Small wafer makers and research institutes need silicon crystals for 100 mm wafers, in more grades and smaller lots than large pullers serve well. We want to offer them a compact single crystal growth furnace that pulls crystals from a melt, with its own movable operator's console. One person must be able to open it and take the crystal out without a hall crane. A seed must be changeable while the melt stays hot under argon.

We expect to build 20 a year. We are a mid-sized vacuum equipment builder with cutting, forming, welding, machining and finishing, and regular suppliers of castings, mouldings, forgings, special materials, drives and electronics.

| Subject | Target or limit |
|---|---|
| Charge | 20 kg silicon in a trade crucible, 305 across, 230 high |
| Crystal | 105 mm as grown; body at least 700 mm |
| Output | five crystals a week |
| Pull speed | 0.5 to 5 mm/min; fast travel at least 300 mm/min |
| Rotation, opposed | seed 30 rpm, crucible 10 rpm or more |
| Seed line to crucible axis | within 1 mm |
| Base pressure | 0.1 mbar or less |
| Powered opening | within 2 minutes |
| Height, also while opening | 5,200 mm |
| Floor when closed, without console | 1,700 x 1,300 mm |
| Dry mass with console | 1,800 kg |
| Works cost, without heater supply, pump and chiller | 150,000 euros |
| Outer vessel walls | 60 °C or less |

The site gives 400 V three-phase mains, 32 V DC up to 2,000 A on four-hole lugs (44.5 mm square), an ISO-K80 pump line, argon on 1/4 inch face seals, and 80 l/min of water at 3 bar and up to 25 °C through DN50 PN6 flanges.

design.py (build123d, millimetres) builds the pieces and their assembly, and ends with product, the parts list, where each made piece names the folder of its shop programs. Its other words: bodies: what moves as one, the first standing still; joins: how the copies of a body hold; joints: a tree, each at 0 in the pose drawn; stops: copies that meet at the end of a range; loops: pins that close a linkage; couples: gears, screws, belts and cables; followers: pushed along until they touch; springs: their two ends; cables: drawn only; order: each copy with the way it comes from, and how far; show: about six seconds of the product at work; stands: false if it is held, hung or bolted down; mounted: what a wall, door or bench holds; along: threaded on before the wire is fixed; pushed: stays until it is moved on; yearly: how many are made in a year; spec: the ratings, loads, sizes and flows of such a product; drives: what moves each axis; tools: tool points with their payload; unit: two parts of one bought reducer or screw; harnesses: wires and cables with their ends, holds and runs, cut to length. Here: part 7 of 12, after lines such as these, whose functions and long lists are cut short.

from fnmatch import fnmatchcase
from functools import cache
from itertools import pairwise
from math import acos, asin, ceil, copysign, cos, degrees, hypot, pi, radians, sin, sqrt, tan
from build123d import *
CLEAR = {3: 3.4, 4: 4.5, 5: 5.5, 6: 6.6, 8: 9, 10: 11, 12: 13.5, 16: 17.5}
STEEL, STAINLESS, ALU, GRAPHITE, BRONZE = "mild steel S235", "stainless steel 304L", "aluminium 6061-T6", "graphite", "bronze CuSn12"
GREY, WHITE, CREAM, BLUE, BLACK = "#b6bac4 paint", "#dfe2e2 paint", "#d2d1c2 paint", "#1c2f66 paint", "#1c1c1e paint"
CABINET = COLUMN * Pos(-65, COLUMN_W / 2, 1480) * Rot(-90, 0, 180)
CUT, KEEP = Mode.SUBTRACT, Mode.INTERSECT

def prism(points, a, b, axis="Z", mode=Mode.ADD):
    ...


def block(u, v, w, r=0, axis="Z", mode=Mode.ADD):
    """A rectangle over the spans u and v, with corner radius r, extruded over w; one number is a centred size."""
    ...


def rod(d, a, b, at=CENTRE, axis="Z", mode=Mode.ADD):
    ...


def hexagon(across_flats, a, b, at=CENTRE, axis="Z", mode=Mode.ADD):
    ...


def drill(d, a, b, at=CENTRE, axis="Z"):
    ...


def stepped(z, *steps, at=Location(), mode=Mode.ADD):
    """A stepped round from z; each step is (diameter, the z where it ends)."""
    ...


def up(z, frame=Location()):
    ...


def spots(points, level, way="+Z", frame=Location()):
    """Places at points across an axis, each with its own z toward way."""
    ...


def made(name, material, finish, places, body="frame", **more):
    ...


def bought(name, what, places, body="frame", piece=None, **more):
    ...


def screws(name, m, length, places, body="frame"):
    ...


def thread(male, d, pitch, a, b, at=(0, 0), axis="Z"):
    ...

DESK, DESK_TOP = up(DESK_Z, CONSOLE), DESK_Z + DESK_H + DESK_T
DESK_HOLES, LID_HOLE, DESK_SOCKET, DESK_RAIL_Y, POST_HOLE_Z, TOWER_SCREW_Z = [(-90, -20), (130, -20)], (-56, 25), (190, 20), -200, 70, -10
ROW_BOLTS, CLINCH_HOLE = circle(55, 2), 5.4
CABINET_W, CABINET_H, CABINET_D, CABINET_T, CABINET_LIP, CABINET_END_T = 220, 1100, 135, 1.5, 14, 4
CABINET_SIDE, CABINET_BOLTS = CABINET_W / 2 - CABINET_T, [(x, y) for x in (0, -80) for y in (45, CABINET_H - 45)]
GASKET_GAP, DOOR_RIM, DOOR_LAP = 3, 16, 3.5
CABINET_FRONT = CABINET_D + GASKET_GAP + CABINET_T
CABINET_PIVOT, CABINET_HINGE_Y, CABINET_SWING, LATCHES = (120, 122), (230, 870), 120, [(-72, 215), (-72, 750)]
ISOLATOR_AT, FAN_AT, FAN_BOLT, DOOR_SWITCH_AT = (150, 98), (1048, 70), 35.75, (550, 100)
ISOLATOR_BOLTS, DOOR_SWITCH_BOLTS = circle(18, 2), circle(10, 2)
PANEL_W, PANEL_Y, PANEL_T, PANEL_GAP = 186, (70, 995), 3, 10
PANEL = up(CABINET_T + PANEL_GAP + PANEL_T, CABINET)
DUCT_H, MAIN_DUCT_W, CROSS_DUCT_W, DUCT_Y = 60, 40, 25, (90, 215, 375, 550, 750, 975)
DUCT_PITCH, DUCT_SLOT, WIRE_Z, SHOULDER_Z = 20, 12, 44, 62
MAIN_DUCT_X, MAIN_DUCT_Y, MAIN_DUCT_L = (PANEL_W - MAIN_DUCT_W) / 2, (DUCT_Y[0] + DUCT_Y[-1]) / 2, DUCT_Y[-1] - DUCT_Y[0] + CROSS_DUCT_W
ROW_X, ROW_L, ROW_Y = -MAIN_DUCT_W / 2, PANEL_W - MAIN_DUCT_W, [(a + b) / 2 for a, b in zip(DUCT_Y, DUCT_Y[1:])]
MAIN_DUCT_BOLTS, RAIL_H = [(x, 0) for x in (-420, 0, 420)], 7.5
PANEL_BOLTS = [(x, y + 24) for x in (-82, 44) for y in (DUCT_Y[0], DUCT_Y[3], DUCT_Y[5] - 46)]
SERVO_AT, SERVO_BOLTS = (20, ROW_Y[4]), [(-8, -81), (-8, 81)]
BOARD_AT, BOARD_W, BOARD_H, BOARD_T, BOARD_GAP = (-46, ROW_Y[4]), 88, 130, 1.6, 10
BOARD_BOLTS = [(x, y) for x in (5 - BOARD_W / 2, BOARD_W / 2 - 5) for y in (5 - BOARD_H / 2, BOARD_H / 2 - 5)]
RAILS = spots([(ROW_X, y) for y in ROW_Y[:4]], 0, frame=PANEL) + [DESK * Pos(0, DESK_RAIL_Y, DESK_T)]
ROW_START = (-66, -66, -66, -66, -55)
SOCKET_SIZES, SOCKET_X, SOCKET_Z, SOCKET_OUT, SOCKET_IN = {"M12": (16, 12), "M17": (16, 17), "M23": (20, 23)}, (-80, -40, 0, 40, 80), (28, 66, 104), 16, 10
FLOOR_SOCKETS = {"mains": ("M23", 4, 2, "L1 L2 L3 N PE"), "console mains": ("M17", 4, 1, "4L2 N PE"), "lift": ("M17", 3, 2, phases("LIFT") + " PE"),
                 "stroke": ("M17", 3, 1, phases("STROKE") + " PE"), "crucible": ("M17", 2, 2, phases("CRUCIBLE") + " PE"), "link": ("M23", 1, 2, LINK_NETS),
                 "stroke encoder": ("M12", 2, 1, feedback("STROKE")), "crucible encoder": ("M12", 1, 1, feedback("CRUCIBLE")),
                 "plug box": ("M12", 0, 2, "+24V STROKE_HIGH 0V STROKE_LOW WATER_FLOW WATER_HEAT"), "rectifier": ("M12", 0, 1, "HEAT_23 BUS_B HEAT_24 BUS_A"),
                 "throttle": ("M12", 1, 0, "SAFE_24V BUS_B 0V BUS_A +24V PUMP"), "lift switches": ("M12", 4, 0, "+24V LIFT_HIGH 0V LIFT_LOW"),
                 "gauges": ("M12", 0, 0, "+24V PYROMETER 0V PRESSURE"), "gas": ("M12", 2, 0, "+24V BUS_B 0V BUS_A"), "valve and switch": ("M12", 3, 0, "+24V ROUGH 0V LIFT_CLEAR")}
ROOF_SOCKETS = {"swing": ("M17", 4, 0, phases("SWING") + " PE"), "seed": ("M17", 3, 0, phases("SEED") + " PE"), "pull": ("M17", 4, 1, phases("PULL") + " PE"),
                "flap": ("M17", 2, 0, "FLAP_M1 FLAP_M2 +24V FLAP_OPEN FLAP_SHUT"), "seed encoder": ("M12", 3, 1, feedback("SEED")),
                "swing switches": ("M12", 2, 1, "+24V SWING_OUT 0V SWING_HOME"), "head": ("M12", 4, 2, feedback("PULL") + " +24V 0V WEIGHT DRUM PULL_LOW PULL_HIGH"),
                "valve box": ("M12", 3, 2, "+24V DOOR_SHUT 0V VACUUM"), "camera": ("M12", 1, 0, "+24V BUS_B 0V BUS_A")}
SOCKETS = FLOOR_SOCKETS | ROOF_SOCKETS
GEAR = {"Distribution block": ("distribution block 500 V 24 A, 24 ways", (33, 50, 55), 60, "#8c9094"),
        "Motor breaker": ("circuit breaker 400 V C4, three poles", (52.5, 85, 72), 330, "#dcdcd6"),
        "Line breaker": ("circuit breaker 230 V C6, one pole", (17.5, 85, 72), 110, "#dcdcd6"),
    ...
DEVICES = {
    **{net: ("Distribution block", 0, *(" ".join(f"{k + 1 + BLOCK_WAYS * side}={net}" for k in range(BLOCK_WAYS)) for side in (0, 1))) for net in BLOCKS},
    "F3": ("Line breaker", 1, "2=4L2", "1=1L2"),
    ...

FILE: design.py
def make_cabinet_switch():
    with BuildPart() as p:
        block(30, (-10, 28), (-22, 0), 2)
        rod(7, 28, CABINET_FRONT - CABINET_T - DOOR_SWITCH_AT[1], [(0, -17.5)], "Y")
        drill(4, -12, 0, DOOR_SWITCH_BOLTS)
    return p.part


def make_earth_stud():
    with BuildPart() as p:
        stepped(0, (14, 4), (6, 16))
        hexagon(10, 7, 12)
    return p.part


def make_mounting_plate():
    rows = [(ROW_X + x, y) for y in (*DUCT_Y, *ROW_Y[:4]) for x, _ in ROW_BOLTS] + [(MAIN_DUCT_X, MAIN_DUCT_Y + y) for y, _ in MAIN_DUCT_BOLTS]
    with BuildPart() as p:
        block(PANEL_W, PANEL_Y, (-PANEL_T, 0), 3)
        drill(CLEAR[6], -PANEL_T, 0, PANEL_BOLTS)
        drill(4, -PANEL_T, 0, rows + [(SERVO_AT[0] + x, SERVO_AT[1] + y) for x, y in SERVO_BOLTS])
        drill(3, -PANEL_T, 0, [(BOARD_AT[0] + x, BOARD_AT[1] + y) for x, y in BOARD_BOLTS])
    return p.part


def make_mounting_rail():
    """Top hat rail 35 x 7.5, EN 60715."""
    half = [(13.5, 0), (13.5, RAIL_H - 1), (17.5, RAIL_H - 1), (17.5, RAIL_H), (12.5, RAIL_H), (12.5, 1)]
    with BuildPart() as p:
        prism(half + [(-y, z) for y, z in half[::-1]], 1 - ROW_L / 2, ROW_L / 2 - 1, "X")
        drill(CLEAR[4], 0, 1, ROW_BOLTS)
    return p.part


def make_wiring_duct(width, length, bolts, branches=()):
    """Its fingers are broken out where other ducts branch off."""
    with BuildPart() as p:
        block(length, width, (0, DUCT_H))
        block(length, width - 3, (1.5, DUCT_H), mode=CUT)
        drill(CLEAR[4], 0, 2, bolts)
        with BuildSketch(Plane.XY.offset(10)):
            with GridLocations(DUCT_PITCH, 0, int(length // DUCT_PITCH), 1):
                Rectangle(DUCT_SLOT, width)
            for x in branches:
                with Locations((x, width / 4)):
                    Rectangle(CROSS_DUCT_W + 6, width / 2)
        extrude(amount=DUCT_H, mode=CUT)
    return p.part


def make_duct_lid(width, length):
    with BuildPart() as p:
        block(length, width + 2, (DUCT_H - 4, DUCT_H + 1))
        block(length, width, (DUCT_H - 4, DUCT_H), mode=CUT)
    return p.part


def terminals(piece, labels):
    """Where the wires enter a device (x, z), in rows from its front."""
    (width, _, depth), count = GEAR[piece][1], len(labels.split())
    across = ceil(count / ceil(count / (width // 7)))
    return [((k % across - (across - 1) / 2) * width / across, min(depth - 8, SHOULDER_Z) - 8 - 9 * (k // across)) for k in range(count)]


def rail_foot(width):
    """The slot and the two barbs that snap on a 35 mm rail."""
    block(width, 35.1, (RAIL_H - 1.05, RAIL_H), mode=CUT)
    block(width, 33.9, (0, RAIL_H), mode=CUT)


def make_gear(piece):
    (width, height, depth), (_, rail, *sides) = GEAR[piece][1], next(device for device in DEVICES.values() if device[0] == piece)
    shoulder = min(depth - 8, SHOULDER_Z)
    with BuildPart() as p:
        block(width, height, (0 if rail is None else 3, shoulder), 1)
        block(width, height - 28, (shoulder, depth), 1)
        if rail is None:
            block((-18, 2), height + 24, (0, 3), 3)
            drill(CLEAR[4], 0, 3, SERVO_BOLTS)
        else:
            rail_foot(width)
        for side, labels in zip((1, -1), filter(None, sides)):
            drill(4, side * height / 2, side * (height / 2 - 3), terminals(piece, labels), "Y")
            drill(4.5, shoulder - 3, shoulder, sorted({(x, side * (height / 2 - 7)) for x, _ in terminals(piece, labels)}))
        if piece.endswith("breaker"):
            block(width - 5, (2, 9), (depth, depth + 8), 1)
    return p.part


def make_end_clamp():
    with BuildPart() as p:
        block(5, 44, (3, 35))
        rail_foot(5)
    return p.part


def make_board_standoff():
    with BuildPart() as p:
        hexagon(5.5, 0, BOARD_GAP)
        rod(3, -5, 0)
        drill(3, BOARD_GAP - 6, BOARD_GAP)
    return p.part


def make_interface_board():
    with BuildPart() as p:
        block(BOARD_W, BOARD_H, (0, BOARD_T))
        drill(3.2, 0, BOARD_T, BOARD_BOLTS)
    return p.part


def on_wall(side, at):
    """A place on the inside of a side wall, its z outward and its y toward the door."""
    return CABINET * Pos(side * CABINET_SIDE, *at) * Rot(0, 90 * side, 90 * side)


def row_width(rail, before=None):
    tags = [tag for tag, device in DEVICES.items() if device[1] == rail]
    return sum(GEAR[DEVICES[tag][0]][1][0] for tag in tags[:tags.index(before) if before else None])


def device_place(tag):
    piece, rail = DEVICES[tag][:2]
    return PANEL * Pos(*SERVO_AT) if rail is None else RAILS[rail] * Pos(ROW_START[rail] + row_width(rail, tag) + GEAR[piece][1][0] / 2, 0)


def socket_threads(sockets):
    return [thread(False, SOCKET_SIZES[size][0], 1.5, 0, CABINET_END_T, (SOCKET_X[column], SOCKET_Z[row]), "Y") for size, column, row, _ in sockets.values()]


SOCKET_PLACES = {name: (size, spots([(SOCKET_X[column], SOCKET_Z[row])], *((0, "-Y") if name in FLOOR_SOCKETS else (CABINET_H, "+Y")), CABINET)[0])
                 for name, (size, column, row, _) in SOCKETS.items()} | {"desk": ("M23", spots([DESK_SOCKET], 0, "-Z", DESK)[0])}
ISOLATOR, FAN, DOOR_SWITCH = on_wall(1, ISOLATOR_AT), on_wall(-1, FAN_AT), on_wall(-1, DOOR_SWITCH_AT)
CABINET_HINGES, LATCH_PLACES = [CABINET * Pos(CABINET_PIVOT[0], y, CABINET_PIVOT[1]) for y in CABINET_HINGE_Y], spots(LATCHES, CABINET_FRONT, frame=CABINET)
LATCH_JOINTS, MAIN_DUCT = ["lower latch", "upper latch"], PANEL * Pos(MAIN_DUCT_X, MAIN_DUCT_Y) * Rot(0, 0, 90)
WELD_HINGE, LATCH, MAIN_SWITCH = "weld-on lift-off hinge 60 with stop at 120 degrees", "quarter-turn latch 22, square 8", "main switch 400 V 20 A, three poles, lockable"
made("Cabinet body", "steel DC01", WHITE, CABINET)
made("Cabinet floor", STEEL, WHITE, CABINET, threads=socket_threads(FLOOR_SOCKETS))
made("Cabinet roof", STEEL, WHITE, CABINET * Pos(0, CABINET_H - CABINET_END_T), threads=socket_threads(ROOF_SOCKETS))
screws("Cabinet screw", 8, 20, spots(CABINET_BOLTS, CABINET_T, frame=CABINET))
made("Cabinet door", "steel DC01", WHITE, CABINET, "cabinet door")
bought("Cabinet gasket", "self-adhesive foam strip 8 x 4.5, EPDM", up(CABINET_D + GASKET_GAP, CABINET), "cabinet door", material="foam", finish="black rubber")
bought("Cabinet hinge pin", WELD_HINGE, CABINET_HINGES, material=STEEL, finish=WHITE)
bought("Cabinet hinge cap", WELD_HINGE, CABINET_HINGES, "cabinet door", material=STEEL, finish=WHITE)
bought("Latch case", LATCH, LATCH_PLACES, "cabinet door", material="zinc", finish="chrome", threads=[thread(True, 22, 1, -CABINET_T, 9)])
bought("Latch cam", LATCH, LATCH_PLACES, LATCH_JOINTS, material=STEEL, finish="zinc steel")
